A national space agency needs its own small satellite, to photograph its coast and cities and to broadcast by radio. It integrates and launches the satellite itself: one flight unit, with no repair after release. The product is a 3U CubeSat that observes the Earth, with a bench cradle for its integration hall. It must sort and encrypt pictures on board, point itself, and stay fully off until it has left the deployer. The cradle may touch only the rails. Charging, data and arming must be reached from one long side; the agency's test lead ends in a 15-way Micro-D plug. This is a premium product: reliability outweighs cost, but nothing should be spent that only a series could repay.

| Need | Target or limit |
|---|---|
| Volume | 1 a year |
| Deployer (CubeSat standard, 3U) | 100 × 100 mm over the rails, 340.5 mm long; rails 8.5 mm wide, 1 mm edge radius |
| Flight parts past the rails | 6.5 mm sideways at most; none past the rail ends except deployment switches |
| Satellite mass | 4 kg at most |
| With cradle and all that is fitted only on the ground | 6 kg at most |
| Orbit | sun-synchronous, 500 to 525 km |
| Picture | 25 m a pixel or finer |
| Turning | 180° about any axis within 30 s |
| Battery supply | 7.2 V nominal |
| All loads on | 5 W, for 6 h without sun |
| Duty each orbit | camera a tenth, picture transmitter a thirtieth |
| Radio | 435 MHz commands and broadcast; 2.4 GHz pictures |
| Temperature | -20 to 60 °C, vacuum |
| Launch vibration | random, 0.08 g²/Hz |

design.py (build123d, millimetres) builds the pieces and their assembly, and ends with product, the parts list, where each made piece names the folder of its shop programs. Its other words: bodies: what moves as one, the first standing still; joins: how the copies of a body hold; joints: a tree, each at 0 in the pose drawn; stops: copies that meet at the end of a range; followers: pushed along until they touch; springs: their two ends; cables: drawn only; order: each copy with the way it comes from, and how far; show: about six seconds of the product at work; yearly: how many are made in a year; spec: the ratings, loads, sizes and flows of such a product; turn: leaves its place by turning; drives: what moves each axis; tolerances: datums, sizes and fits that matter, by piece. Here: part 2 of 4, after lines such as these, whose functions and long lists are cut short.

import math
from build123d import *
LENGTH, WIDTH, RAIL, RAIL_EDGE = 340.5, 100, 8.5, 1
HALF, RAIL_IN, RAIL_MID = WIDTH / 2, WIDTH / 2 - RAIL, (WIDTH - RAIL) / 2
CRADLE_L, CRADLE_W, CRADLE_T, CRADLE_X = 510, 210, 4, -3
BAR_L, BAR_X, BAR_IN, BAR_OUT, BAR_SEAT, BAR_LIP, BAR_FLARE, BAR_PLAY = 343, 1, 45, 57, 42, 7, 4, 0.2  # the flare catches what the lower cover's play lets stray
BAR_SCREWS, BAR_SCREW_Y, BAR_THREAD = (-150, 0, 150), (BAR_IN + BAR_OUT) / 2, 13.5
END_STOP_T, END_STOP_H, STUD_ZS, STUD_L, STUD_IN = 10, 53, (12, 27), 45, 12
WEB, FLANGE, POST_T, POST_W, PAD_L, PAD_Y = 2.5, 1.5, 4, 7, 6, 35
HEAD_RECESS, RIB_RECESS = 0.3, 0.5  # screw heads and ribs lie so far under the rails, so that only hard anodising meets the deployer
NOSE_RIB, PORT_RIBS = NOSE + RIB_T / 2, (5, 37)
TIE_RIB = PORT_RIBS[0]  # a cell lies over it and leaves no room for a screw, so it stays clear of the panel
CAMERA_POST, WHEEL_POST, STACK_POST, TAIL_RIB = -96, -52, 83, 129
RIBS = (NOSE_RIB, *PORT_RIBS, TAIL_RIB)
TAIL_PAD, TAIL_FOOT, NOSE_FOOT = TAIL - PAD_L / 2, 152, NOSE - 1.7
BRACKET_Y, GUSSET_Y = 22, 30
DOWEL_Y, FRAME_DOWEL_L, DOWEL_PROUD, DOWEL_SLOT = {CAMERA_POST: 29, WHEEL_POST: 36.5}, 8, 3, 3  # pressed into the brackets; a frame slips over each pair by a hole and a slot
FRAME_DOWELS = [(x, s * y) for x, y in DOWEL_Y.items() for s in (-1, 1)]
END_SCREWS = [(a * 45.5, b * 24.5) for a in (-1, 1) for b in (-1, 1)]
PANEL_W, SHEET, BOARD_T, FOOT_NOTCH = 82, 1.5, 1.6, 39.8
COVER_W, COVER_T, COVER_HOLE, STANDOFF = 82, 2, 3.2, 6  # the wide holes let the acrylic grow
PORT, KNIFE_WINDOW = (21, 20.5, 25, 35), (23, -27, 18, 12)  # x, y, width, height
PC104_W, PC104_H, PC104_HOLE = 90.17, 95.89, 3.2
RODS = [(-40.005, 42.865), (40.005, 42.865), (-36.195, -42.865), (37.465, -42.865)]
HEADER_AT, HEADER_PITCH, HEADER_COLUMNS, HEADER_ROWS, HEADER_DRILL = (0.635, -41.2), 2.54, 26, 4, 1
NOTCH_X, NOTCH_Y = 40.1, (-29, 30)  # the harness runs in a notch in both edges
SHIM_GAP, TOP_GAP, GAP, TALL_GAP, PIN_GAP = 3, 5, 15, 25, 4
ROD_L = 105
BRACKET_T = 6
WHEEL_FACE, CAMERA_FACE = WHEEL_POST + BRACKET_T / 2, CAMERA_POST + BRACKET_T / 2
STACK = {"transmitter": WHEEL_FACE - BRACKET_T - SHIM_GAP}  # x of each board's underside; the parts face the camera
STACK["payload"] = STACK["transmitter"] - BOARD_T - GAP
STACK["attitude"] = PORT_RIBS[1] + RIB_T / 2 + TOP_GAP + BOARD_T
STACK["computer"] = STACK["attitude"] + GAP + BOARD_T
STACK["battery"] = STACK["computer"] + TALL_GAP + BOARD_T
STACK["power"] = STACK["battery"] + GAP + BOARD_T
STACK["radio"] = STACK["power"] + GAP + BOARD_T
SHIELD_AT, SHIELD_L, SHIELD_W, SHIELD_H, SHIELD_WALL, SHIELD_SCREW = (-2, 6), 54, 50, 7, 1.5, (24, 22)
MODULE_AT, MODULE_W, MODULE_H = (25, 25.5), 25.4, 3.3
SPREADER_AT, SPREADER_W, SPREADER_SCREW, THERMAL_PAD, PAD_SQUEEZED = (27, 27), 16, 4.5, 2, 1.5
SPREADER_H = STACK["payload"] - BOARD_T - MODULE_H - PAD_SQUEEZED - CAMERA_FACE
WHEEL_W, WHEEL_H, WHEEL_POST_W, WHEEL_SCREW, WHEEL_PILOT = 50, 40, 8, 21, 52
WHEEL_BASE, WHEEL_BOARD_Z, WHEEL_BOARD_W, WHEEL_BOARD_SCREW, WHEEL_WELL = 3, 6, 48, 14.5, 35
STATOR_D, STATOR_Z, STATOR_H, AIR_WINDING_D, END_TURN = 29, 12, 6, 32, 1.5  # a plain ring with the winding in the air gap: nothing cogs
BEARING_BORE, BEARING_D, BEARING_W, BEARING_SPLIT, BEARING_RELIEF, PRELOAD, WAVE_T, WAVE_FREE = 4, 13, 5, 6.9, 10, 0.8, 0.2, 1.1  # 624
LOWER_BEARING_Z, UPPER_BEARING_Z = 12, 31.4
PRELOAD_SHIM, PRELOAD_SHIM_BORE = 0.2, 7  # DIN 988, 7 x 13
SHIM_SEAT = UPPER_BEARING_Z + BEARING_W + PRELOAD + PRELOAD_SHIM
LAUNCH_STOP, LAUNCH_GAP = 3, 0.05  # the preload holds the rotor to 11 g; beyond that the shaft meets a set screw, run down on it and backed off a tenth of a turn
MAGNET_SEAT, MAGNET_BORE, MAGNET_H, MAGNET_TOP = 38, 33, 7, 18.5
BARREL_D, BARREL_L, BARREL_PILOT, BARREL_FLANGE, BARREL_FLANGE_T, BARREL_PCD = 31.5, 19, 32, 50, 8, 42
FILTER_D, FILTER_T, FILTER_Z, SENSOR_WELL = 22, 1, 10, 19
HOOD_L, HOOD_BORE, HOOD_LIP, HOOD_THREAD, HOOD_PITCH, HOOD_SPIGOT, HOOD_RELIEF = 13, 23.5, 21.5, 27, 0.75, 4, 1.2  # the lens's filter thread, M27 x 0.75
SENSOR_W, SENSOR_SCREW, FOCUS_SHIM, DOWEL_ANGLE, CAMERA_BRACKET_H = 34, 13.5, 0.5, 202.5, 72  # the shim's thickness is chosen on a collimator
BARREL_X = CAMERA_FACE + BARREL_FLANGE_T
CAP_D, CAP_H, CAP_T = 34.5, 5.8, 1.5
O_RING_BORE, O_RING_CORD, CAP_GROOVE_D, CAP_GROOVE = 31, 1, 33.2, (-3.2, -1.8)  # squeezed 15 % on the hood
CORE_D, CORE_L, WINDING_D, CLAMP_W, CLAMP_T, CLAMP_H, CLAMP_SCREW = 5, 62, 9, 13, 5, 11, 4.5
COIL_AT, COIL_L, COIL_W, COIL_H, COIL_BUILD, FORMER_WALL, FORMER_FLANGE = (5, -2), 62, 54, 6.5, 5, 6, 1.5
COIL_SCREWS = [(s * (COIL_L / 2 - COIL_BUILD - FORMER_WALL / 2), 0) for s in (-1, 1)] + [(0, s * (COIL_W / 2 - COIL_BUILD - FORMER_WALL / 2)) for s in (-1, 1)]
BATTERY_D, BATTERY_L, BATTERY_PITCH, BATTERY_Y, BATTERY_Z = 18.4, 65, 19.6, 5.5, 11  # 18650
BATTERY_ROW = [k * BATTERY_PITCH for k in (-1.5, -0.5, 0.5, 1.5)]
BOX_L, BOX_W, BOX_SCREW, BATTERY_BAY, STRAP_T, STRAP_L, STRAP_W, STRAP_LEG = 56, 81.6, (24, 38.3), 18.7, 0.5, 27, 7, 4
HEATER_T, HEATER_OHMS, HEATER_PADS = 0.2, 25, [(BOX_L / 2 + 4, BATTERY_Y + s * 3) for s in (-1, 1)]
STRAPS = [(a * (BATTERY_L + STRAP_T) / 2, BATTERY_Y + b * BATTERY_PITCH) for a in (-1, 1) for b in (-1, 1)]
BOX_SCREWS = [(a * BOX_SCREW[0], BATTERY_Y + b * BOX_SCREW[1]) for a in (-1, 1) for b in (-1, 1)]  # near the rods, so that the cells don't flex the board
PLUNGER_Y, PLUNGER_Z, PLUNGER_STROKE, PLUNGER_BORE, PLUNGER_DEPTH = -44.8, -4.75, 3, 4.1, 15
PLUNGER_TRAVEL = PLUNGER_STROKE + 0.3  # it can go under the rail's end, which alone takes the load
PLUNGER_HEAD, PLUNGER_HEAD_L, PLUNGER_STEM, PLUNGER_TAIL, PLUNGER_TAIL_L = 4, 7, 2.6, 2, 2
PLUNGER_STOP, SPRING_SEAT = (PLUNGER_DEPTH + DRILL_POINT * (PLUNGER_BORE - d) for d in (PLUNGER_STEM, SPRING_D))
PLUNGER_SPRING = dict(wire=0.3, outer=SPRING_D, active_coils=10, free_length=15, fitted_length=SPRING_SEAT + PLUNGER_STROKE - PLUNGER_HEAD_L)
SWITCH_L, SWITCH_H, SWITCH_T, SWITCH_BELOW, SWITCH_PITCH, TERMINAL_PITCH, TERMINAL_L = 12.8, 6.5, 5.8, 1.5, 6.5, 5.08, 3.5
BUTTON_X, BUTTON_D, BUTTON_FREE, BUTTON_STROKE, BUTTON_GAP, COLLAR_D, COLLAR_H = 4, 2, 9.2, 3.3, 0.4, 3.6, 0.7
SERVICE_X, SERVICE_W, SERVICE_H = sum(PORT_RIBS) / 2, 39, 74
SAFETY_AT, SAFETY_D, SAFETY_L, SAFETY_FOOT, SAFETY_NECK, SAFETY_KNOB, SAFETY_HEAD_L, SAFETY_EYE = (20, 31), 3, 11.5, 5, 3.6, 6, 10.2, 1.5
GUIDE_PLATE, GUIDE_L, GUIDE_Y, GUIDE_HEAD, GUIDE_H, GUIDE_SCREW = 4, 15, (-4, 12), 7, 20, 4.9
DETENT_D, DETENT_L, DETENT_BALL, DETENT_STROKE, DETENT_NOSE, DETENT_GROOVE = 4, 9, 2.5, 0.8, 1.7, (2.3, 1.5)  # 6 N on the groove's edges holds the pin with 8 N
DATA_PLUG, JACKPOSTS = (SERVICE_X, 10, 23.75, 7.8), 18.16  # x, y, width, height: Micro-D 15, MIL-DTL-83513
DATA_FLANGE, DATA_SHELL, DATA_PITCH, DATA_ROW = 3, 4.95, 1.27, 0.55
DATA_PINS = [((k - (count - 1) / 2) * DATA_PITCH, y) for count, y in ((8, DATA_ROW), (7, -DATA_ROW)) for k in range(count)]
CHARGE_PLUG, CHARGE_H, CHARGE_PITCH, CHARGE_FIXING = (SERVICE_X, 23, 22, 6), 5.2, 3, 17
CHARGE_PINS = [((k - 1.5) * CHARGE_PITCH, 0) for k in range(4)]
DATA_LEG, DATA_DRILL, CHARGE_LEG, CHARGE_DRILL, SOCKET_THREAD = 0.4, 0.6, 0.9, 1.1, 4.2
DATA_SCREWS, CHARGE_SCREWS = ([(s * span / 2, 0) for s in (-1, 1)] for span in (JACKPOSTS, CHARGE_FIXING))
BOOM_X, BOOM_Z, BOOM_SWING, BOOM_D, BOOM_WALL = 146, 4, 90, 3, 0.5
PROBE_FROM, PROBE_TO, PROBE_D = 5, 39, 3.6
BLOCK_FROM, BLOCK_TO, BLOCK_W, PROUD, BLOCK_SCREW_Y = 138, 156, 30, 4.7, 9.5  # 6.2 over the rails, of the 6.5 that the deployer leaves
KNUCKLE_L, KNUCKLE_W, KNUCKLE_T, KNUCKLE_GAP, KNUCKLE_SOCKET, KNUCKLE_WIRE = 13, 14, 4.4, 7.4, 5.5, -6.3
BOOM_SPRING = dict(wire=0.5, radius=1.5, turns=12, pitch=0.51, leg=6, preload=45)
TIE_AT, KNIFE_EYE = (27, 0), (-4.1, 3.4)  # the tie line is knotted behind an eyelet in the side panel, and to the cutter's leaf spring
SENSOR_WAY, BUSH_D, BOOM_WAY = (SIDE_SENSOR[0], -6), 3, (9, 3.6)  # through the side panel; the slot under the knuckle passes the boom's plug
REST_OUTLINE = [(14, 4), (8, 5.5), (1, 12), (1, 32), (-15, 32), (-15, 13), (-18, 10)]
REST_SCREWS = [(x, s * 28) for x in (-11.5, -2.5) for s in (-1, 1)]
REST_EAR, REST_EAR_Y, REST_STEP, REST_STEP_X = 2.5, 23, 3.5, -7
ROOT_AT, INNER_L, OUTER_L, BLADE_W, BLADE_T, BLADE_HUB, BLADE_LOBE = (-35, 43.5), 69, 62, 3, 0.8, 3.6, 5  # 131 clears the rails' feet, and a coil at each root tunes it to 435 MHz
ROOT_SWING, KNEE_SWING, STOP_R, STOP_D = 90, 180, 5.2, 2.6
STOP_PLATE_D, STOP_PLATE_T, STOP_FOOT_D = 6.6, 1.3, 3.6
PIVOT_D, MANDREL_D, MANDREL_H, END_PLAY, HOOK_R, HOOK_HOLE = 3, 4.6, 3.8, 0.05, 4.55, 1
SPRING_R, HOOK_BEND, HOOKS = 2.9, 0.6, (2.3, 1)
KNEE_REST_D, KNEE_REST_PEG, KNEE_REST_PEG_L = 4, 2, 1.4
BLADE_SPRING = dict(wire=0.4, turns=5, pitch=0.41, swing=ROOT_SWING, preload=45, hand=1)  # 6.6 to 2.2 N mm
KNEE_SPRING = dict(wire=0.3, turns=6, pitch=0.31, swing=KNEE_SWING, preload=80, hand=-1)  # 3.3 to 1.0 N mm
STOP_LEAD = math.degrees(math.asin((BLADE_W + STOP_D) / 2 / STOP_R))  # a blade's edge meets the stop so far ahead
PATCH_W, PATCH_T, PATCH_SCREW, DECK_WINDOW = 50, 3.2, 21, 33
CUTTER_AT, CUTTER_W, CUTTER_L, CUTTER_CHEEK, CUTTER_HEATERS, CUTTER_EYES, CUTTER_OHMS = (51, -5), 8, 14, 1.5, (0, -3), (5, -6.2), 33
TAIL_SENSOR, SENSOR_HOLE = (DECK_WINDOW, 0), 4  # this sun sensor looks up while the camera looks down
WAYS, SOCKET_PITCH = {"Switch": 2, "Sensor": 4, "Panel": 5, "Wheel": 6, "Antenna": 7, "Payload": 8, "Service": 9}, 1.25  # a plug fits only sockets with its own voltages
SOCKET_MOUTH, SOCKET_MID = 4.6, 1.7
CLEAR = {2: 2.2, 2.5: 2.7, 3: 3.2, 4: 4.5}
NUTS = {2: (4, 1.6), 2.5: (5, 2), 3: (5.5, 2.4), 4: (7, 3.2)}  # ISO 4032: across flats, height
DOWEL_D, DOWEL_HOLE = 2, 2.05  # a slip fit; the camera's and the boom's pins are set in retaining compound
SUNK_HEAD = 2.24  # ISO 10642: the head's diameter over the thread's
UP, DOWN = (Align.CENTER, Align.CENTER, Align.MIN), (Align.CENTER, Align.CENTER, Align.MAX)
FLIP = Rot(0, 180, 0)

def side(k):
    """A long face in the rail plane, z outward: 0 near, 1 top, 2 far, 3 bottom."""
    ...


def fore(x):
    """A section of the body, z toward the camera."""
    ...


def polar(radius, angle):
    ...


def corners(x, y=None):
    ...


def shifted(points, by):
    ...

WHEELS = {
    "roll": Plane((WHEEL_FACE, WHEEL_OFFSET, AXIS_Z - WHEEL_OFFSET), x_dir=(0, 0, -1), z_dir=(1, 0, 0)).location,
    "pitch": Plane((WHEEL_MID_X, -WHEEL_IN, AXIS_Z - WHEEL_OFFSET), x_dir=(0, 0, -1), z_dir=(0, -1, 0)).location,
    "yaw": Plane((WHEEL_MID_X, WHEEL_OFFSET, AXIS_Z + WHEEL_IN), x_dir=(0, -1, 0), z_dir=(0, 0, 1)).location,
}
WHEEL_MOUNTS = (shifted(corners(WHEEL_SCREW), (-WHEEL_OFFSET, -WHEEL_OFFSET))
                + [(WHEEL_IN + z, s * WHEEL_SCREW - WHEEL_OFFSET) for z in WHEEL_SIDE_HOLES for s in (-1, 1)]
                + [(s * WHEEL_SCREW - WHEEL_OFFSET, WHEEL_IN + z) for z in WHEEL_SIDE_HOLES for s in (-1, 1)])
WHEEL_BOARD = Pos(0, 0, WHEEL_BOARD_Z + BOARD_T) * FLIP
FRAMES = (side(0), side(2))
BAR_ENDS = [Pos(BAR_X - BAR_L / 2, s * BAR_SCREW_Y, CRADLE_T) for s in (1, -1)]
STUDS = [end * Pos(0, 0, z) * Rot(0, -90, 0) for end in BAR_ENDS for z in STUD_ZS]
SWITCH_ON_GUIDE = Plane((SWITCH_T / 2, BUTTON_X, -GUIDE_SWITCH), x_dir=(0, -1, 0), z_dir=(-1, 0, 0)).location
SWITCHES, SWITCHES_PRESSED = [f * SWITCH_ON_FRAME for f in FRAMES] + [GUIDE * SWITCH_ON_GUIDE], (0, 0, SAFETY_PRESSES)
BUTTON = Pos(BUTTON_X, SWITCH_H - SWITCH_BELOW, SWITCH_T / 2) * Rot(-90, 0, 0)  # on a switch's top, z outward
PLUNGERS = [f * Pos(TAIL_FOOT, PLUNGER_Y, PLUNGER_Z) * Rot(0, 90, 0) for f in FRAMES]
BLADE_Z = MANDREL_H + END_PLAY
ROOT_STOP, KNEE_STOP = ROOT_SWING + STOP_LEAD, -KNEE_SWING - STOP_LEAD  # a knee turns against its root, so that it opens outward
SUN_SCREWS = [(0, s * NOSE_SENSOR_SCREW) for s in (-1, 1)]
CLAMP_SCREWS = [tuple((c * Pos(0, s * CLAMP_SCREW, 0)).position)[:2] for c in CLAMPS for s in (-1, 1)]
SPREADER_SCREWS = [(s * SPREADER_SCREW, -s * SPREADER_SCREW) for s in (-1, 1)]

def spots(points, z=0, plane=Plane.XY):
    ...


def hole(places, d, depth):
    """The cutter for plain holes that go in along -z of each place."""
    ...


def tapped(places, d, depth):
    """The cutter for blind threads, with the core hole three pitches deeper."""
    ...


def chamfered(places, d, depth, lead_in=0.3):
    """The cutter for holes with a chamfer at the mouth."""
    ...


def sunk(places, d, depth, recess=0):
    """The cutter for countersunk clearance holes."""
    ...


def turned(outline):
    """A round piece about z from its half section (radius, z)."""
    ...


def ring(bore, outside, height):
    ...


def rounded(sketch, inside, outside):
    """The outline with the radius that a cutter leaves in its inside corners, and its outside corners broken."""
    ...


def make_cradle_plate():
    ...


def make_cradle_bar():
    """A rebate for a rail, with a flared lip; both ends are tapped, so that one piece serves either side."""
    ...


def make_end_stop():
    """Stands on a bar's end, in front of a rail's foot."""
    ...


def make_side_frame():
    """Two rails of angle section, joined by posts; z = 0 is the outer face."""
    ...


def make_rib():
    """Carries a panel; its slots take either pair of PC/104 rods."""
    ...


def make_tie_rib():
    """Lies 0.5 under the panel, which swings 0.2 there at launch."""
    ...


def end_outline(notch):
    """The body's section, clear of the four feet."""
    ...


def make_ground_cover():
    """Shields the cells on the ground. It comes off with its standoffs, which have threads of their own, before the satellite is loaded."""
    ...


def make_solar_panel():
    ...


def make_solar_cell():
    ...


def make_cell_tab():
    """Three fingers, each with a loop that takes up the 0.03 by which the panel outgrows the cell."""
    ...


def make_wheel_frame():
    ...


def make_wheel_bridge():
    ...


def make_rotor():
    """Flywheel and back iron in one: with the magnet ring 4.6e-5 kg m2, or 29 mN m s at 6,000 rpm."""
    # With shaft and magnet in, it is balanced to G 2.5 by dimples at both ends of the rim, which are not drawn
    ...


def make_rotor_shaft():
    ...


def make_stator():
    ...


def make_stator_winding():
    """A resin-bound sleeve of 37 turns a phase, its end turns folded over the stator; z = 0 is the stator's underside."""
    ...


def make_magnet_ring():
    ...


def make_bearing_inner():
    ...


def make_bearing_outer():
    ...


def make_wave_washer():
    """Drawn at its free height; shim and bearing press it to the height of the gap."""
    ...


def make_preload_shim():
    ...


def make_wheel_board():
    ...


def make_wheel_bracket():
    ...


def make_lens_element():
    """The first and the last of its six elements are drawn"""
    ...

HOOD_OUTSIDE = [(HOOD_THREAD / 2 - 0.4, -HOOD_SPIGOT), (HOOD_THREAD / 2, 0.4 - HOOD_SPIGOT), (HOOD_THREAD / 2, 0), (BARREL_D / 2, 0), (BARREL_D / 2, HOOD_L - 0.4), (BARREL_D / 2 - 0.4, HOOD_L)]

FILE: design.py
HOOD_INSIDE = [(HOOD_BORE / 2, -HOOD_SPIGOT), (HOOD_BORE / 2, HOOD_L - 1), (HOOD_LIP / 2, HOOD_L - 1), (HOOD_LIP / 2, HOOD_L)]
HOOD_GROOVE = (HOOD_THREAD - 1.2, -HOOD_RELIEF, 0)


def make_lens_hood():
    """Its lip shades the glass and the bore behind it; z = 0 lies on the lens."""
    with BuildPart() as hood:
        add(turned(HOOD_OUTSIDE + HOOD_INSIDE[::-1]))
        with Locations((0, 0, -HOOD_RELIEF)):
            add(ring(HOOD_GROOVE[0], BARREL_D, HOOD_RELIEF), mode=Mode.SUBTRACT)
    return hood.part


CAP_OUTSIDE = [(CAP_D / 2 - 0.8, CAP_T), (CAP_D / 2, CAP_T - 0.8), (CAP_D / 2, CAP_T - CAP_H)]
CAP_INSIDE = [(BARREL_D / 2 + 0.35, CAP_T - CAP_H), (BARREL_D / 2 + 0.05, CAP_T - CAP_H + 0.3), (BARREL_D / 2 + 0.05, 0)]


def make_lens_cap():
    with BuildPart() as cap:
        add(turned([(0, CAP_T), *CAP_OUTSIDE, *CAP_INSIDE, (0, 0)]))
        with Locations((0, 0, CAP_GROOVE[0])):
            Cylinder(CAP_GROOVE_D / 2, CAP_GROOVE[1] - CAP_GROOVE[0], align=UP, mode=Mode.SUBTRACT)
    return cap.part


def make_o_ring():
    with BuildPart() as o_ring:
        Torus((O_RING_BORE + O_RING_CORD) / 2, O_RING_CORD / 2)
    return o_ring.part


def sensor_sheet(thickness, window=0):
    with BuildPart() as sheet:
        with BuildSketch():
            RectangleRounded(SENSOR_W, SENSOR_W, 3.5)
            with Locations(*corners(SENSOR_SCREW)):
                Circle(CLEAR[2] / 2, mode=Mode.SUBTRACT)
            if window:
                Circle(window / 2, mode=Mode.SUBTRACT)
        extrude(amount=thickness)
    return sheet.part


def make_focus_shim():
    return sensor_sheet(FOCUS_SHIM, SENSOR_WELL + 4)


def make_sensor_board():
    return sensor_sheet(BOARD_T)


def make_heat_spreader():
    with BuildPart() as spreader:
        with BuildSketch():
            RectangleRounded(SPREADER_W, SPREADER_W, 2)
        extrude(amount=-SPREADER_H)
        add(tapped(spots(SPREADER_SCREWS), 2.5, 5), mode=Mode.SUBTRACT)
    return spreader.part


def make_thermal_pad():
    with BuildPart() as pad:
        with BuildSketch():
            RectangleRounded(SPREADER_W, SPREADER_W, 2)
        extrude(amount=THERMAL_PAD)
    return pad.part


def make_ai_module():
    with BuildPart() as module:
        Box(MODULE_W, MODULE_W, 1, align=UP)
        Box(MODULE_W - 2.4, MODULE_W - 2.4, MODULE_H, align=UP)
    return module.part


# ================================================================ stack

def header_grid():
    return GridLocations(HEADER_PITCH, HEADER_PITCH, HEADER_COLUMNS, HEADER_ROWS)


def stack_board(*holes, slots=()):
    """A PC/104 board; holes are pairs of places and a diameter."""
    with BuildPart() as board:
        with BuildSketch(mode=Mode.PRIVATE) as outline:
            Rectangle(PC104_W, PC104_H)
            with Locations(*[(s * PC104_W / 2, sum(NOTCH_Y) / 2) for s in (-1, 1)]):
                Rectangle(PC104_W - 2 * NOTCH_X, NOTCH_Y[1] - NOTCH_Y[0], mode=Mode.SUBTRACT)
        with BuildSketch():
            add(rounded(outline.sketch, 2, 2))
            for places, d in ((RODS, PC104_HOLE), *holes):
                with Locations(*places):
                    Circle(d / 2, mode=Mode.SUBTRACT)
            with Locations(HEADER_AT):
                with header_grid():
                    Circle(HEADER_DRILL / 2, mode=Mode.SUBTRACT)
            if slots:
                with Locations(*slots):
                    SlotCenterToCenter(STRAP_LEG, STRAP_T + 0.2, rotation=90, mode=Mode.SUBTRACT)
        extrude(amount=BOARD_T)
    return board.part


def make_payload_board():
    return stack_board()


def make_transmitter_board():
    return stack_board((shifted(corners(*SHIELD_SCREW), SHIELD_AT), CLEAR[2]))


def make_attitude_board():
    return stack_board((CLAMP_SCREWS, CLEAR[2]), (shifted(COIL_SCREWS, COIL_AT), CLEAR[2.5]))


def make_computer_board():
    return stack_board()


def make_battery_board():
    return stack_board((BOX_SCREWS, CLEAR[2.5]), slots=STRAPS)


def make_power_board():
    return stack_board()


def make_radio_board():
    return stack_board((shifted(corners(*SHIELD_SCREW), SHIELD_AT), CLEAR[2]))


def header(body, tail, sockets=True):
    """A 104-pin stacking header; z = 0 lies on its board."""
    with BuildPart() as part:
        Box(HEADER_PITCH * HEADER_COLUMNS, HEADER_PITCH * HEADER_ROWS, body, align=UP)
        with Locations((0, 0, -tail)):
            with header_grid():
                Box(0.64, 0.64, tail + (1 if sockets else 2 * PIN_GAP), align=UP)
        if sockets:
            with Locations((0, 0, body)):
                with header_grid():
                    Box(0.8, 0.8, PIN_GAP + 2, align=DOWN, mode=Mode.SUBTRACT)
    return part.part


def make_stack_header():
    return header(GAP - PIN_GAP, BOARD_T + 2 * PIN_GAP)


def make_tall_header():
    return header(TALL_GAP - PIN_GAP, BOARD_T + 2 * PIN_GAP)


def make_stack_socket():
    return header(GAP - PIN_GAP, BOARD_T + 1)


def make_stack_plug():
    return header(2.5, BOARD_T + 1, sockets=False)


def make_spacer(length):
    return turned([(1.6, 0), (2.8, 0), (3, 0.2), (3, length - 0.2), (2.8, length), (1.6, length)])


def make_radio_shield():
    with BuildPart() as shield:
        with BuildSketch():
            RectangleRounded(SHIELD_L, SHIELD_W, 3)
        extrude(amount=SHIELD_H)
        with BuildSketch(mode=Mode.PRIVATE) as room:
            Rectangle(SHIELD_L - 2 * SHIELD_WALL, SHIELD_W - 2 * SHIELD_WALL)
            with Locations(*corners(SHIELD_L / 2, SHIELD_W / 2)):
                Rectangle(11, 11, mode=Mode.SUBTRACT)
        with BuildSketch():
            add(rounded(room.sketch, 1.5, 2.2))
        extrude(amount=SHIELD_H - SHIELD_WALL, mode=Mode.SUBTRACT)
        add(hole(spots(corners(*SHIELD_SCREW), SHIELD_H), 2, SHIELD_H), mode=Mode.SUBTRACT)
    return shield.part


def make_rod_core():
    return turned([(0, -CORE_L / 2), (CORE_D / 2 - 0.3, -CORE_L / 2), (CORE_D / 2, 0.3 - CORE_L / 2), (CORE_D / 2, CORE_L / 2 - 0.3), (CORE_D / 2 - 0.3, CORE_L / 2), (0, CORE_L / 2)])


def make_rod_winding():
    reach = CORE_L / 2 - CLAMP_T - 0.5
    return turned([(CORE_D / 2 + 0.02, -reach), (WINDING_D / 2, 1 - reach), (WINDING_D / 2, reach - 1), (CORE_D / 2 + 0.02, reach)])


def make_rod_clamp():
    with BuildPart() as clamp:
        with BuildSketch(Plane.YZ):
            with Locations((0, CLAMP_H / 2)):
                Rectangle(CLAMP_W, CLAMP_H)
                Circle(CORE_D / 2 + 0.05, mode=Mode.SUBTRACT)
            fillet(vertices().group_by(Axis.Y)[-1], 3)
        extrude(amount=CLAMP_T / 2, both=True)
        add(tapped([Pos(0, s * CLAMP_SCREW, 0) * FLIP for s in (-1, 1)], 2, 4), mode=Mode.SUBTRACT)
    return clamp.part


def make_coil_former():
    with BuildPart() as former:
        with BuildSketch():
            RectangleRounded(COIL_L - 2 * COIL_BUILD, COIL_W - 2 * COIL_BUILD, 6)
        extrude(amount=COIL_H)
        with BuildSketch(Plane.XY.offset(COIL_H)):
            RectangleRounded(COIL_L, COIL_W, 6 + COIL_BUILD)
        extrude(amount=FORMER_FLANGE)
        with BuildSketch():
            RectangleRounded(COIL_L - 2 * (COIL_BUILD + FORMER_WALL), COIL_W - 2 * (COIL_BUILD + FORMER_WALL), 4.5)
        extrude(amount=COIL_H + FORMER_FLANGE, mode=Mode.SUBTRACT)
        add(hole(spots(COIL_SCREWS, COIL_H + FORMER_FLANGE), 2.5, COIL_H + FORMER_FLANGE), mode=Mode.SUBTRACT)
    return former.part


def make_air_coil():
    with BuildPart() as coil:
        with BuildSketch(Plane.XY.offset(0.2)):
            RectangleRounded(COIL_L - 0.4, COIL_W - 0.4, 5.8 + COIL_BUILD)
            RectangleRounded(COIL_L - 2 * COIL_BUILD + 0.1, COIL_W - 2 * COIL_BUILD + 0.1, 6.05, mode=Mode.SUBTRACT)
        extrude(amount=COIL_H - 0.2)
    return coil.part


def make_battery_cell():
    r, top = BATTERY_D / 2, BATTERY_L - 1.2
    return turned([(0, 0), (r - 0.4, 0), (r, 0.5), (r, top - 0.5), (r - 0.4, top), (3.3, top), (3.3, BATTERY_L), (0, BATTERY_L)])


def make_battery_box():
    """Holds the four cells, shades them from the panels and spreads the heater's warmth."""
    with BuildPart() as box:
        with BuildSketch(Plane.YZ):
            with Locations((0, BATTERY_Z)):
                Rectangle(BOX_W, 2 * BATTERY_Z)
            fillet(vertices().group_by(Axis.Y)[-1], 8)
        extrude(amount=BOX_L / 2, both=True)
        add(hole([Pos(BOX_L / 2, y, BATTERY_Z) * Rot(0, 90, 0) for y in BATTERY_ROW], BATTERY_BAY, BOX_L), mode=Mode.SUBTRACT)
        add(tapped([p * FLIP for p in spots(corners(*BOX_SCREW))], 2.5, 4), mode=Mode.SUBTRACT)
    return box.part


def make_foil_heater():
    with BuildPart() as heater:
        with BuildSketch():
            RectangleRounded(BOX_L, BOX_W, 1)
            with Locations((BOX_L / 2, 0)):  # the tail with its two lands
                RectangleRounded(12, 10, 1)
            with Locations(*corners(*BOX_SCREW)):
                Circle(1.5, mode=Mode.SUBTRACT)
        extrude(amount=HEATER_T)
    return heater.part


def make_cell_strap():
    """Joins two cells' ends, and is soldered into the board by its leg."""
    with BuildPart() as strap:
        with BuildSketch():
            with Locations((0, HEATER_T + BATTERY_Z)):
                SlotOverall(STRAP_L, STRAP_W)
            with Locations((0, (BATTERY_Z - BOARD_T - 1) / 2)):
                Rectangle(STRAP_LEG, BATTERY_Z + BOARD_T + 1)
        extrude(amount=STRAP_T)
    return strap.part


def make_connector(ways):
    """A keyed PicoBlade socket, with its plug."""
    row = (ways - 1) * SOCKET_PITCH
    with BuildPart() as connector:
        with Locations((0, -0.5, 0)):
            Box(row + 3, 4.2, 3.4, align=UP)
            Box(row + 6.4, 2.2, 1.2, align=UP)
        with Locations((0, 1 - SOCKET_MOUTH, SOCKET_MID)):
            Box(row + 1.5, 2, 2.6)
            with Locations((0, 0.5, 1.3)):
                Box(row / 2, 1, 0.8)
    return connector.part


def make_coax_connector():
    with BuildPart() as connector:
        Box(3, 3, 0.6, align=UP)
        Cylinder(1.2, 2.5, align=UP)
        with Locations((0, -SOCKET_MOUTH / 2, SOCKET_MID)):
            Box(1.6, SOCKET_MOUTH, 1.6)
    return connector.part


# ================================================================ switches and service port

PLUNGER_TOP = LENGTH / 2 + PLUNGER_STROKE - TAIL_FOOT
PLUNGER_SHOULDER, SPRING_FOOT = PLUNGER_TOP - PLUNGER_STROKE - PLUNGER_STOP + PLUNGER_TRAVEL, PLUNGER_TOP - PLUNGER_STROKE - SPRING_SEAT
PLUNGER_OUTSIDE = [(PLUNGER_TAIL / 2, -PLUNGER_TAIL_L), (PLUNGER_TAIL / 2, PLUNGER_SHOULDER), (PLUNGER_STEM / 2, PLUNGER_SHOULDER), (PLUNGER_STEM / 2, PLUNGER_TOP - PLUNGER_HEAD_L),
                   (PLUNGER_HEAD / 2, PLUNGER_TOP - PLUNGER_HEAD_L), (PLUNGER_HEAD / 2, PLUNGER_TOP - 0.4), (PLUNGER_HEAD / 2 - 0.4, PLUNGER_TOP)]
PLUNGER_GROOVE = (1.5, -0.45, 0)  # DIN 6799: diameter, from, to


def grooved(outline, *grooves):
    with BuildPart() as pin:
        add(turned([(0, outline[0][1]), *outline, (0, outline[-1][1])]))
        for d, low, high in grooves:
            with Locations((0, 0, low)):
                add(ring(d, 3 * d, high - low), mode=Mode.SUBTRACT)
    return pin.part


def make_plunger():
    return grooved(PLUNGER_OUTSIDE, PLUNGER_GROOVE)


def make_plunger_spring():
    return ring(PLUNGER_SPRING["outer"] - 2 * PLUNGER_SPRING["wire"], PLUNGER_SPRING["outer"], PLUNGER_SPRING["fitted_length"])


def make_clip(groove, outside, thickness):
    with BuildPart() as clip:
        with BuildSketch():
            Circle(outside / 2)
            Circle(groove / 2, mode=Mode.SUBTRACT)
            with Locations((outside / 2, 0)):
                Rectangle(outside, 0.85 * groove, mode=Mode.SUBTRACT)
        extrude(amount=thickness)
    return clip.part


def make_switch_case():
    top = SWITCH_H - SWITCH_BELOW
    with BuildPart() as case:
        with Locations((0, top - SWITCH_H / 2, 0)):
            Box(SWITCH_L, SWITCH_H, SWITCH_T, align=UP)
        chamfer(case.edges().filter_by(Axis.Z), 0.4)
        add(hole(spots([(s * SWITCH_PITCH / 2, 0) for s in (-1, 1)], SWITCH_T), 2, SWITCH_T), mode=Mode.SUBTRACT)
        with Locations(BUTTON):  # the button's guide
            Cylinder(COLLAR_D / 2, COLLAR_H, align=UP)
        add(hole([BUTTON * Pos(0, 0, COLLAR_H)], BUTTON_D + 0.1, COLLAR_H + BUTTON_STROKE), mode=Mode.SUBTRACT)
        with BuildSketch(Plane.XY.offset(SWITCH_T - 1.2)):  # the joint of case and cover
            with Locations((0, top - SWITCH_H / 2)):
                Rectangle(SWITCH_L, SWITCH_H)
                Rectangle(SWITCH_L - 0.4, SWITCH_H - 0.4, mode=Mode.SUBTRACT)
        extrude(amount=0.15, mode=Mode.SUBTRACT)
    return case.part


def make_switch_button():
    return make_pin(BUTTON_D, BUTTON_FREE - SWITCH_H + SWITCH_BELOW)


def make_switch_terminals():
    with BuildPart() as terminals:
        with Locations(*[(k * TERMINAL_PITCH, -SWITCH_BELOW - TERMINAL_L / 2, SWITCH_T / 2) for k in (-1, 0, 1)]):
            Box(0.5, TERMINAL_L, 1.2)
    return terminals.part


GUIDE_SCREWS = [(s * GUIDE_SCREW, 0) for s in (-1, 1)]


def make_service_board():
    with BuildPart() as board:
        with BuildSketch():
            RectangleRounded(SERVICE_W, SERVICE_H, 2)
            with Locations(*corners(PORT_RIBS[1] - SERVICE_X, BRACKET_Y)):
                Circle(CLEAR[2.5] / 2, mode=Mode.SUBTRACT)
            with Locations((SAFETY_AT[0] - SERVICE_X, SAFETY_AT[1])):
                Circle(SAFETY_D / 2 + 0.2, mode=Mode.SUBTRACT)
                with Locations(*GUIDE_SCREWS):
                    Circle(CLEAR[2] / 2, mode=Mode.SUBTRACT)
            for (x, y, _, _), legs, drill, screws in ((DATA_PLUG, DATA_PINS, DATA_DRILL, DATA_SCREWS), (CHARGE_PLUG, CHARGE_PINS, CHARGE_DRILL, CHARGE_SCREWS)):
                for places, d in ((legs, drill), (screws, CLEAR[2])):
                    with Locations(*shifted(places, (x - SERVICE_X, y))):
                        Circle(d / 2, mode=Mode.SUBTRACT)
        extrude(amount=BOARD_T)
    return board.part


def make_pin_guide():
    """Its head leads the pin onto the button of the switch below; the detent is screwed into that head."""
    wall, width = -SWITCH_T / 2, GUIDE_Y[1] - GUIDE_Y[0]
    with BuildPart() as guide:
        with Locations((wall - GUIDE_PLATE, GUIDE_Y[0], 0)):
            Box(GUIDE_L, width, GUIDE_H, align=(Align.MIN, Align.MIN, Align.MAX))
        with Locations((wall, GUIDE_Y[0], -GUIDE_HEAD)):
            Box(GUIDE_L, width, GUIDE_H, align=(Align.MIN, Align.MIN, Align.MAX), mode=Mode.SUBTRACT)
        add(hole(spots([(0, 0)]), SAFETY_D + 0.1, GUIDE_HEAD) + tapped(spots(GUIDE_SCREWS), 2, 4.2), mode=Mode.SUBTRACT)
        add(hole([Pos(0, GUIDE_Y[1], -GUIDE_HEAD / 2) * Rot(-90, 0, 0)], DETENT_D, width), mode=Mode.SUBTRACT)
        add(hole([SWITCH_ON_GUIDE * Pos(s * SWITCH_PITCH / 2, 0, SWITCH_T) * FLIP for s in (-1, 1)], 1.6, GUIDE_PLATE), mode=Mode.SUBTRACT)
    return guide.part


def make_detent_body():
    with BuildPart() as body:
        Cylinder(DETENT_D / 2, DETENT_L, align=DOWN)
        chamfer(body.edges().filter_by(GeomType.CIRCLE), 0.3)
        Cylinder(DETENT_BALL / 2 + 0.05, 0.6 * DETENT_L, align=DOWN, mode=Mode.SUBTRACT)
        with Locations((0, 0, -DETENT_L)):  # for the screwdriver
            Box(DETENT_D, 0.6, 0.7, align=UP, mode=Mode.SUBTRACT)
    return body.part


def make_detent_ball():
    with BuildPart() as ball:
        Sphere(DETENT_BALL / 2)
    return ball.part


KNOB_Z = SAFETY_HEAD_L - 2.2
SAFETY_OUTSIDE = [(0.6, -SAFETY_L), (SAFETY_D / 2, 1.5 - SAFETY_L), (SAFETY_D / 2, 0), (SAFETY_FOOT / 2, 0), (SAFETY_FOOT / 2, KNOB_Z), (SAFETY_KNOB / 2, KNOB_Z),
                  (SAFETY_KNOB / 2, SAFETY_HEAD_L - 0.4), (SAFETY_KNOB / 2 - 0.4, SAFETY_HEAD_L)]
SAFETY_GRIP = (SAFETY_NECK, 2, KNOB_Z)
SAFETY_CATCH = (DETENT_GROOVE[0], *(s * DETENT_GROOVE[1] / 2 - BOARD_T - GUIDE_HEAD / 2 for s in (-1, 1)))


def make_safety_pin():
    """Remove before flight: while it is in, its switch keeps the satellite off. Fingers take it under the knob, and a tag's cord goes through the neck."""
    with BuildPart() as pin:
        add(grooved(SAFETY_OUTSIDE, SAFETY_GRIP, SAFETY_CATCH))
        add(hole([Pos(SAFETY_KNOB / 2, 0, KNOB_Z - SAFETY_EYE) * Rot(0, 90, 0)], SAFETY_EYE, SAFETY_KNOB), mode=Mode.SUBTRACT)
    return pin.part


def make_data_connector():
    (_, _, w, h), top = DATA_PLUG, DATA_FLANGE + DATA_SHELL
    with BuildPart() as connector:
        Box(w, h, DATA_FLANGE, align=UP)
        with BuildSketch(Plane.XY.offset(DATA_FLANGE)):
            Trapezoid(13.8, 6.3, 80, rotation=180)
            fillet(vertices(), 1.2)
            with Locations(*DATA_SCREWS):  # the jackposts
                RegularPolygon(1.6, 6, major_radius=False, rotation=30)
        extrude(amount=DATA_SHELL)
        with Locations(*DATA_PINS):
            Cylinder(DATA_LEG / 2, BOARD_T + 1, align=DOWN)
        add(hole(spots(DATA_PINS, top), 0.8, 4) + hole(spots(DATA_SCREWS, top), 1.8, 3), mode=Mode.SUBTRACT)
        add(hole([p * FLIP for p in spots(DATA_SCREWS)], 2, SOCKET_THREAD), mode=Mode.SUBTRACT)
    return connector.part


def make_charge_connector():
    _, _, w, h = CHARGE_PLUG
    with BuildPart() as connector:
        Box(w, h, CHARGE_H, align=UP)
        with Locations(*CHARGE_PINS):
            Cylinder(CHARGE_LEG / 2, BOARD_T + 1, align=DOWN)
        add(hole(spots(CHARGE_PINS, CHARGE_H), 1.8, 4), mode=Mode.SUBTRACT)
        add(hole([p * FLIP for p in spots(CHARGE_SCREWS)], 2, SOCKET_THREAD), mode=Mode.SUBTRACT)
    return connector.part


def make_line_cutter():
    """Its heaters are stepped, so that the boom's line lies on both."""
    length, width = KNIFE_WINDOW[2] - 3, KNIFE_WINDOW[3] - 3
    with BuildPart() as cutter:
        Box(length, width, 2, align=UP)
        for y, z in ((-2, 3.5), (2, 4.5)):
            with Locations((0, y, 0)):
                Box(length, 2, z, align=UP)
            with Locations(Pos(0, y, z) * Rot(0, 90, 0)):
                Cylinder(1.25, 11)
        with Locations((-length / 2, KNIFE_EYE[0], 2)):  # the post of the leaf spring, whose tip draws the line taut
            Box(1.5, 0.8, 2.7, align=(Align.MIN, Align.CENTER, Align.MIN))
        with Locations((-length / 2, *KNIFE_EYE)):
            Box(length / 2 + TIE_AT[0] - KNIFE_WINDOW[0] + 1, 0.25, 2.4, align=(Align.MIN, Align.CENTER, Align.CENTER))
    return cutter.part


def flanged_bush(bore):
    return turned([(bore / 2, -0.5), (2.2, -0.5), (2.2, 0), (BUSH_D / 2 - 0.03, 0), (BUSH_D / 2 - 0.03, SHEET - 0.3), (BUSH_D / 2 - 0.3, SHEET), (bore / 2 + 0.3, SHEET), (bore / 2, SHEET - 0.3)])


def make_cable_bush():
    return flanged_bush(1.6)


def make_tie_eyelet():
    return flanged_bush(0.8)


def make_side_sensor():
    with BuildPart() as sensor:
        Box(4.5, 20, 1, align=UP)
        with Locations((0, 0, 1)):
            Box(2.9, 13, 0.8, mode=Mode.SUBTRACT)
    return sensor.part


def make_nose_sensor():
    with BuildPart() as sensor:
        with BuildSketch():
            RectangleRounded(11, 18, 2)
        extrude(amount=1.5)
        Box(11, 8, 4, align=UP)
        with Locations((0, 0, 2)):
            Cone(0.5, 3, 2, align=UP, mode=Mode.SUBTRACT)
        add(hole(spots(SUN_SCREWS, 1.5), CLEAR[2], 1.5), mode=Mode.SUBTRACT)
    return sensor.part


# ================================================================ boom

BOOM_COIL = BOOM_SPRING["turns"] * BOOM_SPRING["pitch"]
BOOM_LEG_TOP = BOOM_SPRING["wire"] / 2 - BOOM_SPRING["radius"]
LEG_SLOT = 1.5


def make_boom_block():
    """A clevis whose bridge stops the knuckle square to the panel; z = 0 lies on the panel."""
    stop, gap, axis = BOOM_X + KNUCKLE_T / 2, KNUCKLE_W / 2 + 0.1, BOOM_Z - SHEET
    with BuildPart() as block:
        with BuildSketch():
            with Locations(((BLOCK_FROM + BLOCK_TO) / 2, 0)):
                RectangleRounded(BLOCK_TO - BLOCK_FROM, BLOCK_W, 3)
            with Locations((BLOCK_FROM, 0)):
                Rectangle(2 * (stop - BLOCK_FROM), 2 * gap, mode=Mode.SUBTRACT)
            with Locations((stop - 1.6, 0)):  # relief for the knuckle's corners
                SlotCenterToCenter(2 * gap, 3.2, rotation=90, mode=Mode.SUBTRACT)
        extrude(amount=PROUD)
        with BuildSketch():
            with Locations((stop, -BOOM_COIL / 2)):
                SlotCenterToCenter(2 * (BOOM_X + BOOM_SPRING["leg"] - stop), LEG_SLOT + 0.1)
        extrude(amount=axis + BOOM_LEG_TOP, mode=Mode.SUBTRACT)
        add(sunk(spots([(TAIL_PAD, s * BLOCK_SCREW_Y) for s in (-1, 1)], PROUD), 2.5, PROUD), mode=Mode.SUBTRACT)
        add(hole([Pos(BOOM_X, BLOCK_W / 2, axis) * Rot(-90, 0, 0)], DOWEL_HOLE, BLOCK_W), mode=Mode.SUBTRACT)
    return block.part


def make_boom_knuckle():
    half, hub = KNUCKLE_T / 2, KNUCKLE_T / 2 - 0.15
    with BuildPart() as knuckle:
        with BuildSketch(Plane.XZ):
            Polygon((0, -hub), (0, hub), (-1, half), (-KNUCKLE_L, half), (-KNUCKLE_L, -half), (-1, -half), align=None)
            Circle(hub)
            Circle(DOWEL_D / 2 + 0.05, mode=Mode.SUBTRACT)
        extrude(amount=KNUCKLE_W / 2, both=True)
        with BuildSketch():  # the spring's coil lies in the fork
            RectangleRounded(7, KNUCKLE_GAP, 1.6)
            with Locations((3, 0)):
                Rectangle(6, KNUCKLE_GAP)
        extrude(amount=half, both=True, mode=Mode.SUBTRACT)
        with BuildSketch(Plane.XY.offset(BOOM_LEG_TOP)):
            with Locations((-BOOM_SPRING["leg"] / 2 - 0.5, (KNUCKLE_GAP - LEG_SLOT - 0.1) / 2)):
                SlotCenterToCenter(BOOM_SPRING["leg"] - 1, LEG_SLOT + 0.1)
        extrude(amount=-half, mode=Mode.SUBTRACT)
        add(chamfered([Pos(-KNUCKLE_L, 0, 0) * Rot(0, -90, 0)], BOOM_D + 0.05, KNUCKLE_SOCKET + 2.2), mode=Mode.SUBTRACT)
        add(hole([Pos(KNUCKLE_WIRE, 0, -half) * FLIP], 1.5, half), mode=Mode.SUBTRACT)
    return knuckle.part


BOOM_L = BOOM_X - KNUCKLE_L + KNUCKLE_SOCKET - PROBE_TO


def make_boom_tube():
    return ring(BOOM_D - 2 * BOOM_WALL, BOOM_D, BOOM_L)


def make_probe():
    spigot, length = BOOM_D / 2 - BOOM_WALL - 0.03, PROBE_TO - PROBE_FROM
    return turned([(0, -length), (PROBE_D / 2 - 0.5, -length), (PROBE_D / 2, 0.5 - length), (PROBE_D / 2, 0), (spigot, 0), (spigot, 5), (0, 5)])


def make_boom_spring():
    wire, radius, leg = BOOM_SPRING["wire"], BOOM_SPRING["radius"], BOOM_SPRING["leg"]
    with BuildPart() as spring:
        with BuildSketch(Plane.XZ):
            Circle(radius + wire / 2 + 0.01)
            Circle(radius - wire / 2 - 0.01, mode=Mode.SUBTRACT)
        extrude(amount=(BOOM_COIL + wire) / 2 + 0.01, both=True)
        with Locations(*[Pos(s * leg / 2, -s * BOOM_COIL / 2, -radius) * Rot(0, 90, 0) for s in (-1, 1)]):
            Cylinder(wire / 2, leg)
    return spring.part

def make_boom_rest():
    """The white saddle in which the probe is tied down; z = 0 lies on the panel."""
    with BuildPart() as rest:
        with BuildSketch(mode=Mode.PRIVATE) as outline:
            Polygon(*REST_OUTLINE, *[(x, -y) for x, y in REST_OUTLINE[::-1]], align=None)
        with BuildSketch():
            add(rounded(outline.sketch, 3.2, 1.5))
            with Locations(*[(REST_STEP_X, s * REST_OUTLINE[2][1]) for s in (-1, 1)]):
                SlotOverall(7, 3.2, rotation=90, mode=Mode.SUBTRACT)
        extrude(amount=PROUD)
        with Locations(*[(0, s * (REST_EAR_Y + 10), REST_EAR) for s in (-1, 1)]):
            Box(60, 20, PROUD, align=UP, mode=Mode.SUBTRACT)
        with Locations((REST_STEP_X - 10, 0, REST_STEP)):
            Box(20, 80, PROUD, align=UP, mode=Mode.SUBTRACT)
        with BuildSketch(Plane.XY.offset(BOOM_Z - SHEET - PROBE_D / 2)):
            with Locations((PROBE_FROM + 10, 0)):
                SlotCenterToCenter(20, PROBE_D + 0.4)
        extrude(amount=PROUD, mode=Mode.SUBTRACT)
        add(hole(spots(REST_SCREWS, REST_EAR), CLEAR[2], REST_EAR), mode=Mode.SUBTRACT)
    return rest.part


# ================================================================ antennas

def blade(length, stop):
    """A blade with its eye: the blade's edge meets the stop when open, and the lobe when stowed."""
    with BuildSketch() as outline:
        Circle(BLADE_HUB)
        Rectangle(length, BLADE_W, align=(Align.MIN, Align.CENTER))
        with Locations(Rot(0, 0, stop + math.copysign(STOP_LEAD, stop))):
            Rectangle(BLADE_LOBE, BLADE_W, align=(Align.MIN, Align.CENTER))
        with Locations((length, 0)):
            Circle(BLADE_W / 2)
        Circle(PIVOT_D / 2 + 0.1, mode=Mode.SUBTRACT)
        with Locations((HOOK_R, 0)):
            Circle(HOOK_HOLE / 2, mode=Mode.SUBTRACT)
    return outline.sketch


def teardrop(large, small):
    """The outline round a hinge's pivot and its stop, from the radius at each."""
    flank = math.degrees(math.acos((large - small) / STOP_R))
    with BuildSketch() as outline:
        with BuildLine():
            back = ThreePointArc(*[polar(large, a) for a in (flank, 180, -flank)])
            tip = ThreePointArc(*shifted([polar(small, a) for a in (-flank, 0, flank)], (STOP_R, 0)))
            Line(back @ 1, tip @ 0)
            Line(tip @ 1, back @ 0)
        make_face()
    return outline.sketch


def make_inner_blade():
    knee = Pos(INNER_L, 0, 0) * Rot(0, 0, 180 + KNEE_STOP)
    with BuildPart() as inner:
        with BuildSketch():
            add(blade(INNER_L, ROOT_STOP))
            add(knee * teardrop(BLADE_HUB, STOP_FOOT_D / 2))
            with Locations((INNER_L - HOOK_R, 0)):
                Circle(HOOK_HOLE / 2, mode=Mode.SUBTRACT)
        extrude(amount=BLADE_T)
        add(hole([knee * Pos(0, 0, BLADE_T)], PIVOT_D + 0.1, BLADE_T), mode=Mode.SUBTRACT)
    return inner.part


def make_outer_blade():
    with BuildPart() as outer:
        with BuildSketch():
            add(blade(OUTER_L - BLADE_W / 2, KNEE_STOP))
        extrude(amount=BLADE_T)
    return outer.part


PIVOT_GROOVE = (2.3, BLADE_Z + BLADE_T + END_PLAY, BLADE_Z + BLADE_T + END_PLAY + 0.65)  # DIN 6799
PIVOT_TOP = PIVOT_GROOVE[2] + 0.8
PIVOT_OUTSIDE = [(PIVOT_D / 2, -BLADE_T), (PIVOT_D / 2, STOP_PLATE_T), (MANDREL_D / 2, STOP_PLATE_T), (MANDREL_D / 2, MANDREL_H), (PIVOT_D / 2, MANDREL_H),
                 (PIVOT_D / 2, PIVOT_TOP - 0.2), (PIVOT_D / 2 - 0.2, PIVOT_TOP)]


def make_hinge_block():
    """Pivot and stop in one piece, so that the blade's blow of 80 N stays in the brass, and the solder under its whole base takes only 5 MPa of shear."""
    with BuildPart() as block:
        with BuildSketch():
            add(teardrop(STOP_PLATE_D / 2, STOP_FOOT_D / 2))
        extrude(amount=STOP_PLATE_T)
        add(grooved(PIVOT_OUTSIDE, PIVOT_GROOVE))
        with Locations((STOP_R, 0, 0)):
            Cylinder(STOP_D / 2, BLADE_Z + BLADE_T - 0.1, align=UP)
    return block.part


KNEE_REST_OUTSIDE = [(KNEE_REST_PEG / 2, -KNEE_REST_PEG_L), (KNEE_REST_PEG / 2, 0), (KNEE_REST_D / 2, 0), (KNEE_REST_D / 2, MANDREL_H)]


def make_knee_rest():
    """The stowed knee lies on it through the launch."""
    return grooved(KNEE_REST_OUTSIDE)


HOOK_ANGLE = math.degrees(math.acos(SPRING_R / HOOK_R))


def wrap(spring):
    return 360 * spring["turns"] - 2 * HOOK_ANGLE


def coil_ends(spring):
    """The heights at which the legs leave the coil, which lies midway between the block's base and the blade."""
    return [(STOP_PLATE_T + BLADE_Z + s * spring["pitch"] * wrap(spring) / 360) / 2 for s in (-1, 1)]


def hook_tips(spring):
    return [(HOOK_R, 0, z + s * hook) for z, s, hook in zip(coil_ends(spring), (-1, 1), HOOKS)]


def hooked_spring(spring):
    """A torsion spring with a hook at each end, which stand in holes of the two parts that it opens."""
    wire, (low, high) = spring["wire"], coil_ends(spring)
    with BuildPart() as part:
        with Locations((0, 0, low - wire / 2 - 0.01)):
            add(ring(2 * SPRING_R - wire - 0.02, 2 * SPRING_R + wire + 0.02, high - low + wire + 0.02))
        for way, z, tip in zip((1, -1), (low, high), hook_tips(spring)):
            start, corner = Vector(*polar(SPRING_R, way * spring["hand"] * HOOK_ANGLE), z), Vector(HOOK_R, 0, z)
            with BuildLine() as leg:
                FilletPolyline(start, corner, tip, radius=HOOK_BEND)
            with BuildSketch(Plane(start, z_dir=corner - start)):
                Circle(wire / 2)
            sweep(path=leg.line)
    return part.part


def make_blade_spring():
    return hooked_spring(BLADE_SPRING)


def make_knee_spring():
    return hooked_spring(KNEE_SPRING)


def make_antenna_cutter():
    """The stowed blade rests on its cheeks; the line runs from eye to eye, under one heater and over the other."""
    span = CUTTER_W - 2 * CUTTER_CHEEK
    with BuildPart() as cutter:
        Box(CUTTER_W, CUTTER_L, MANDREL_H, align=UP)
        with Locations((0, 0, 0.5)):
            Box(span, CUTTER_L, MANDREL_H, align=UP, mode=Mode.SUBTRACT)
        for ys, z, d in ((CUTTER_HEATERS, 2.2, 1.6), (CUTTER_EYES, 1.4, 0.8)):
            with Locations(*[Pos(0, y, z) * Rot(0, 90, 0) for y in ys]):
                Cylinder(d / 2, span)
    return cutter.part


def deck_spots(at):
    """A place beside an antenna's root, for all four antennas."""
    return [tuple((Rot(0, 0, 90 * k) * Pos(*ROOT_AT, 0) * Pos(*at, 0)).position)[:2] for k in range(4)]


def make_antenna_board():
    with BuildPart() as board:
        with BuildSketch():
            add(end_outline(RAIL_IN - 0.5))
            for places, d in ((END_SCREWS + corners(PATCH_SCREW), CLEAR[2.5]), (deck_spots((0, 0)), PIVOT_D + 0.1), (deck_spots((HOOK_R, 0)), HOOK_HOLE),
                              (deck_spots((INNER_L, 0)), KNEE_REST_PEG + 0.1), ([(0, 0)], 6), (shifted(SUN_SCREWS, TAIL_SENSOR), CLEAR[2]), ([TAIL_SENSOR], SENSOR_HOLE)):
                with Locations(*places):
                    Circle(d / 2, mode=Mode.SUBTRACT)
        extrude(amount=BOARD_T)
    return board.part


def make_patch_antenna():
    with BuildPart() as patch:
        with BuildSketch():
            RectangleRounded(PATCH_W, PATCH_W, 2)
            with Locations(*corners(PATCH_SCREW)):
                Circle(CLEAR[2.5] / 2, mode=Mode.SUBTRACT)
        extrude(amount=PATCH_T)
        with BuildSketch(Plane.XY.offset(PATCH_T)):  # two cropped corners polarise it
            Polygon((-16, -16), (11, -16), (16, -11), (16, 16), (-11, 16), (-16, 11), align=None)
        extrude(amount=0.2)
        Cylinder(2, 8, align=DOWN)
    return patch.part


# ================================================================ fasteners

def shank(d, length):
    return [(0, -length), (0.38 * d, -length), (d / 2, 0.12 * d - length)]


def driven(body, top, across, depth):
    with BuildPart() as screw:
        add(body)
        with BuildSketch(Plane.XY.offset(top)):
            RegularPolygon(across / 2, 6, major_radius=False)
        extrude(amount=-depth, mode=Mode.SUBTRACT)
    return screw.part


def make_sunk_screw(d, length):
    rim = SUNK_HEAD * d / 2
    return driven(turned([*shank(d, length), (d / 2, d / 2 - rim), (rim, 0), (0, 0)]), 0, 0.6 * d, 0.44 * d)


def make_button_screw(length):
    with BuildPart() as body:
        with BuildSketch(Plane.XZ):
            with BuildLine():
                Polyline((0.95, 1.4), (0, 1.4), *shank(2.5, length), (1.25, 0), (2.35, 0), (2.35, 0.25))
                ThreePointArc((2.35, 0.25), (1.78, 0.98), (0.95, 1.4))
            make_face()
        revolve(axis=Axis.Z)
    return driven(body.part, 1.4, 1.5, 1)


def make_cap_screw(d, head, length):
    return driven(turned([*shank(d, length), (d / 2, 0), (head / 2, 0), (head / 2, 0.9 * d), (head / 2 - 0.1 * d, d), (0, d)]), d, 0.8 * d, 0.55 * d)


def make_pan_screw(length):
    with BuildPart() as screw:
        add(turned([*shank(2, length), (1, 0), (2, 0), (2, 0.7), (1.7, 1.25), (1.2, 1.6), (0, 1.6)]))
        with Locations(Pos(0, 0, 1.6), Pos(0, 0, 1.6) * Rot(0, 0, 90)):
            Box(2, 0.45, 0.9, align=DOWN, mode=Mode.SUBTRACT)
    return screw.part


def hexagon(across, height, bore):
    with BuildPart() as body:
        with BuildSketch():
            RegularPolygon(across / 2, 6, major_radius=False)
            Circle(bore / 2, mode=Mode.SUBTRACT)
        extrude(amount=height)
    return body.part


def make_nut(d):
    return hexagon(*NUTS[d], d)


def make_standoff():
    with BuildPart() as standoff:
        add(hexagon(5, STANDOFF, 2.5))
        add(turned([*shank(2.5, 6), (1.25, 1.5), (0, 1.5)]))
    return standoff.part


def make_set_screw(d, length):
    return driven(turned([*shank(d, length), (d / 2, 0), (0, 0)]), 0, d / 2, 0.4 * d)


def make_rod(d, length):
    return turned([*shank(d, length), (d / 2, 0), (0, 0)])


def make_pin(d, length):
    return turned([(0, 0), (0.4 * d, 0), (d / 2, 0.1 * d), (d / 2, length - 0.1 * d), (0.4 * d, length), (0, length)])


# ================================================================ assembly

if __name__ == "__main__":
    bar, frame, rib, cover, solar, cell, tab, standoff = (make_cradle_bar(), make_side_frame(), make_rib(), make_ground_cover(), make_solar_panel(),
                                                           make_solar_cell(), make_cell_tab(), make_standoff())
    wheel_frame, bridge, rotor, shaft, stator, winding = make_wheel_frame(), make_wheel_bridge(), make_rotor(), make_rotor_shaft(), make_stator(), make_stator_winding()
    magnet, inner_ring, outer_ring, washer, wheel_board = make_magnet_ring(), make_bearing_inner(), make_bearing_outer(), make_wave_washer(), make_wheel_board()
    through, socket, plug, shield, coax = make_stack_header(), make_stack_socket(), make_stack_plug(), make_radio_shield(), make_coax_connector()
    core, rod_winding, clamp, battery, strap = make_rod_core(), make_rod_winding(), make_rod_clamp(), make_battery_cell(), make_cell_strap()
    plunger, plunger_spring, case, switch_button, terminals = make_plunger(), make_plunger_spring(), make_switch_case(), make_switch_button(), make_switch_terminals()
    inner, outer, hinge_block, knee_rest = make_inner_blade(), make_outer_blade(), make_hinge_block(), make_knee_rest()
    blade_spring, knee_spring, cutter = make_blade_spring(), make_knee_spring(), make_antenna_cutter()
    small_clip, large_clip, rod = make_clip(1.5, 4, 0.4), make_clip(2.3, 6, 0.6), make_rod(3, ROD_L)
    end_stop, stud, dowel, launch_stop = make_end_stop(), make_rod(4, STUD_L), make_pin(DOWEL_D, FRAME_DOWEL_L), make_set_screw(LAUNCH_STOP, LAUNCH_STOP)
    element, sun_sensor, tie_rib, preload_shim = make_lens_element(), make_nose_sensor(), make_tie_rib(), make_preload_shim()
    nut = {d: make_nut(d) for d in NUTS}
    connector = {kind: make_connector(ways) for kind, ways in WAYS.items()}
    spacer = {length: make_spacer(length) for length in (SHIM_GAP, TOP_GAP, GAP, TALL_GAP)}
    sunk_screw = {length: make_sunk_screw(2.5, length) for length in (6, 8, 10)}
    button = {length: make_button_screw(length) for length in (5, 8, 10)}
    pan = {length: make_pan_screw(length) for length in (5, 6)}
    bar_screw, switch_screw, stack_screw = make_sunk_screw(4, 16), make_cap_screw(1.6, 3, 8), make_cap_screw(3, 5.5, 25)
    bars, near, camera, wheels = Pos(BAR_X, 0, 0), side(0), fore(BARREL_X), list(WHEELS.values())
    on, tops = {name: fore(x) for name, x in STACK.items()}, {name: fore(x - BOARD_T) for name, x in STACK.items()}
    bearings = [w * Pos(0, 0, z) for w in wheels for z in (LOWER_BEARING_Z, UPPER_BEARING_Z)]
    coil, lying = on["attitude"] * Pos(*COIL_AT, 0) * FLIP, Pos(0, 0, CLAMP_H / 2) * Rot(0, 90, 0)
    assembly = Compound(children=[
        Pos(CRADLE_X, 0, 0) * make_cradle_plate(),  # Cradle plate-1
        *[bars * Pos(0, 0, CRADLE_T) * Rot(0, 0, a) * bar for a in (0, 180)],  # Cradle bar
        *[bars * Pos(x, s * BAR_SCREW_Y, 0) * FLIP * bar_screw for s in (1, -1) for x in BAR_SCREWS],  # Bar screw
        *[end * end_stop for end in BAR_ENDS],  # End stop
        *[s * Pos(0, 0, STUD_L - STUD_IN) * stud for s in STUDS],  # Stop stud
        *[s * Pos(0, 0, END_STOP_T) * nut[4] for s in STUDS],  # Stop nut
        *[f * frame for f in FRAMES],  # Side frame
        *[fore(x) * Rot(0, 0, a) * rib for x in RIBS if x != TIE_RIB for a in (0, 180)],  # Rib
        *[fore(TIE_RIB) * Rot(0, 0, a) * tie_rib for a in (0, 180)],  # Tie rib
        *[f * Pos(x, s * RAIL_MID, -HEAD_RECESS) * sunk_screw[6] for f in FRAMES for x in RIBS for s in (-1, 1)],  # Rib screw
        *[f * Pos(x, s * BRACKET_Y, -HEAD_RECESS) * sunk_screw[8] for f in FRAMES for x in (CAMERA_POST, WHEEL_POST) for s in (-1, 1)],  # Bracket screw
        *[f * Pos(x, y, DOWEL_PROUD - POST_T - FRAME_DOWEL_L) * dowel for f in FRAMES for x, y in FRAME_DOWELS],  # Frame dowel
        *[p * plunger for p in PLUNGERS],  # Plunger
        *[p * Pos(0, 0, SPRING_FOOT) * plunger_spring for p in PLUNGERS],  # Plunger spring
        *[p * Pos(0, 0, -0.4) * small_clip for p in PLUNGERS],  # Plunger clip
        *[s * case for s in SWITCHES],  # Switch case
        *[s * BUTTON * Pos(0, 0, -pressed) * switch_button for s, pressed in zip(SWITCHES, SWITCHES_PRESSED)],  # Switch button
        *[s * terminals for s in SWITCHES],  # Switch terminals
        *[s * Pos(k * SWITCH_PITCH / 2, 0, 0) * FLIP * switch_screw for s in SWITCHES for k in (-1, 1)],  # Switch screw
        fore(WHEEL_FACE) * make_wheel_bracket(),  # Wheel bracket-1
        *[w * wheel_frame for w in wheels],  # Wheel frame
        *[w * WHEEL_BOARD * wheel_board for w in wheels],  # Wheel board
        *[w * Pos(x, y, WHEEL_BOARD_Z + BOARD_T) * pan[5] for w in wheels for x, y in corners(WHEEL_BOARD_SCREW)],  # Wheel board screw
        *[w * Pos(0, 0, STATOR_Z) * stator for w in wheels],  # Stator
        *[w * Pos(0, 0, STATOR_Z) * winding for w in wheels],  # Stator winding
        *[b * inner_ring for b in bearings],  # Bearing inner ring
        *[b * outer_ring for b in bearings],  # Bearing outer ring
        *[w * rotor for w in wheels],  # Rotor
        *[w * shaft for w in wheels],  # Rotor shaft
        *[w * Pos(0, 0, MAGNET_TOP - MAGNET_H) * magnet for w in wheels],  # Magnet ring
        *[w * Pos(0, 0, UPPER_BEARING_Z + BEARING_W - (WAVE_FREE - PRELOAD) / 2) * washer for w in wheels],  # Wave washer
        *[w * Pos(0, 0, SHIM_SEAT - PRELOAD_SHIM) * preload_shim for w in wheels],  # Preload shim
        *[w * bridge for w in wheels],  # Wheel bridge
        *[w * Pos(x, y, WHEEL_H) * sunk_screw[8] for w in wheels for x, y in corners(WHEEL_SCREW)],  # Bridge screw
        *[w * Pos(0, 0, WHEEL_H) * launch_stop for w in wheels],  # Launch stop
        *[fore(WHEEL_FACE - BRACKET_T) * Pos(x, y, 0) * sunk_screw[10] for x, y in WHEEL_MOUNTS],  # Wheel screw
        on["payload"] * make_payload_board(),  # Payload board-1
        on["transmitter"] * make_transmitter_board(),  # Transmitter board-1
        on["attitude"] * make_attitude_board(),  # Attitude board-1
        on["computer"] * make_computer_board(),  # Computer board-1
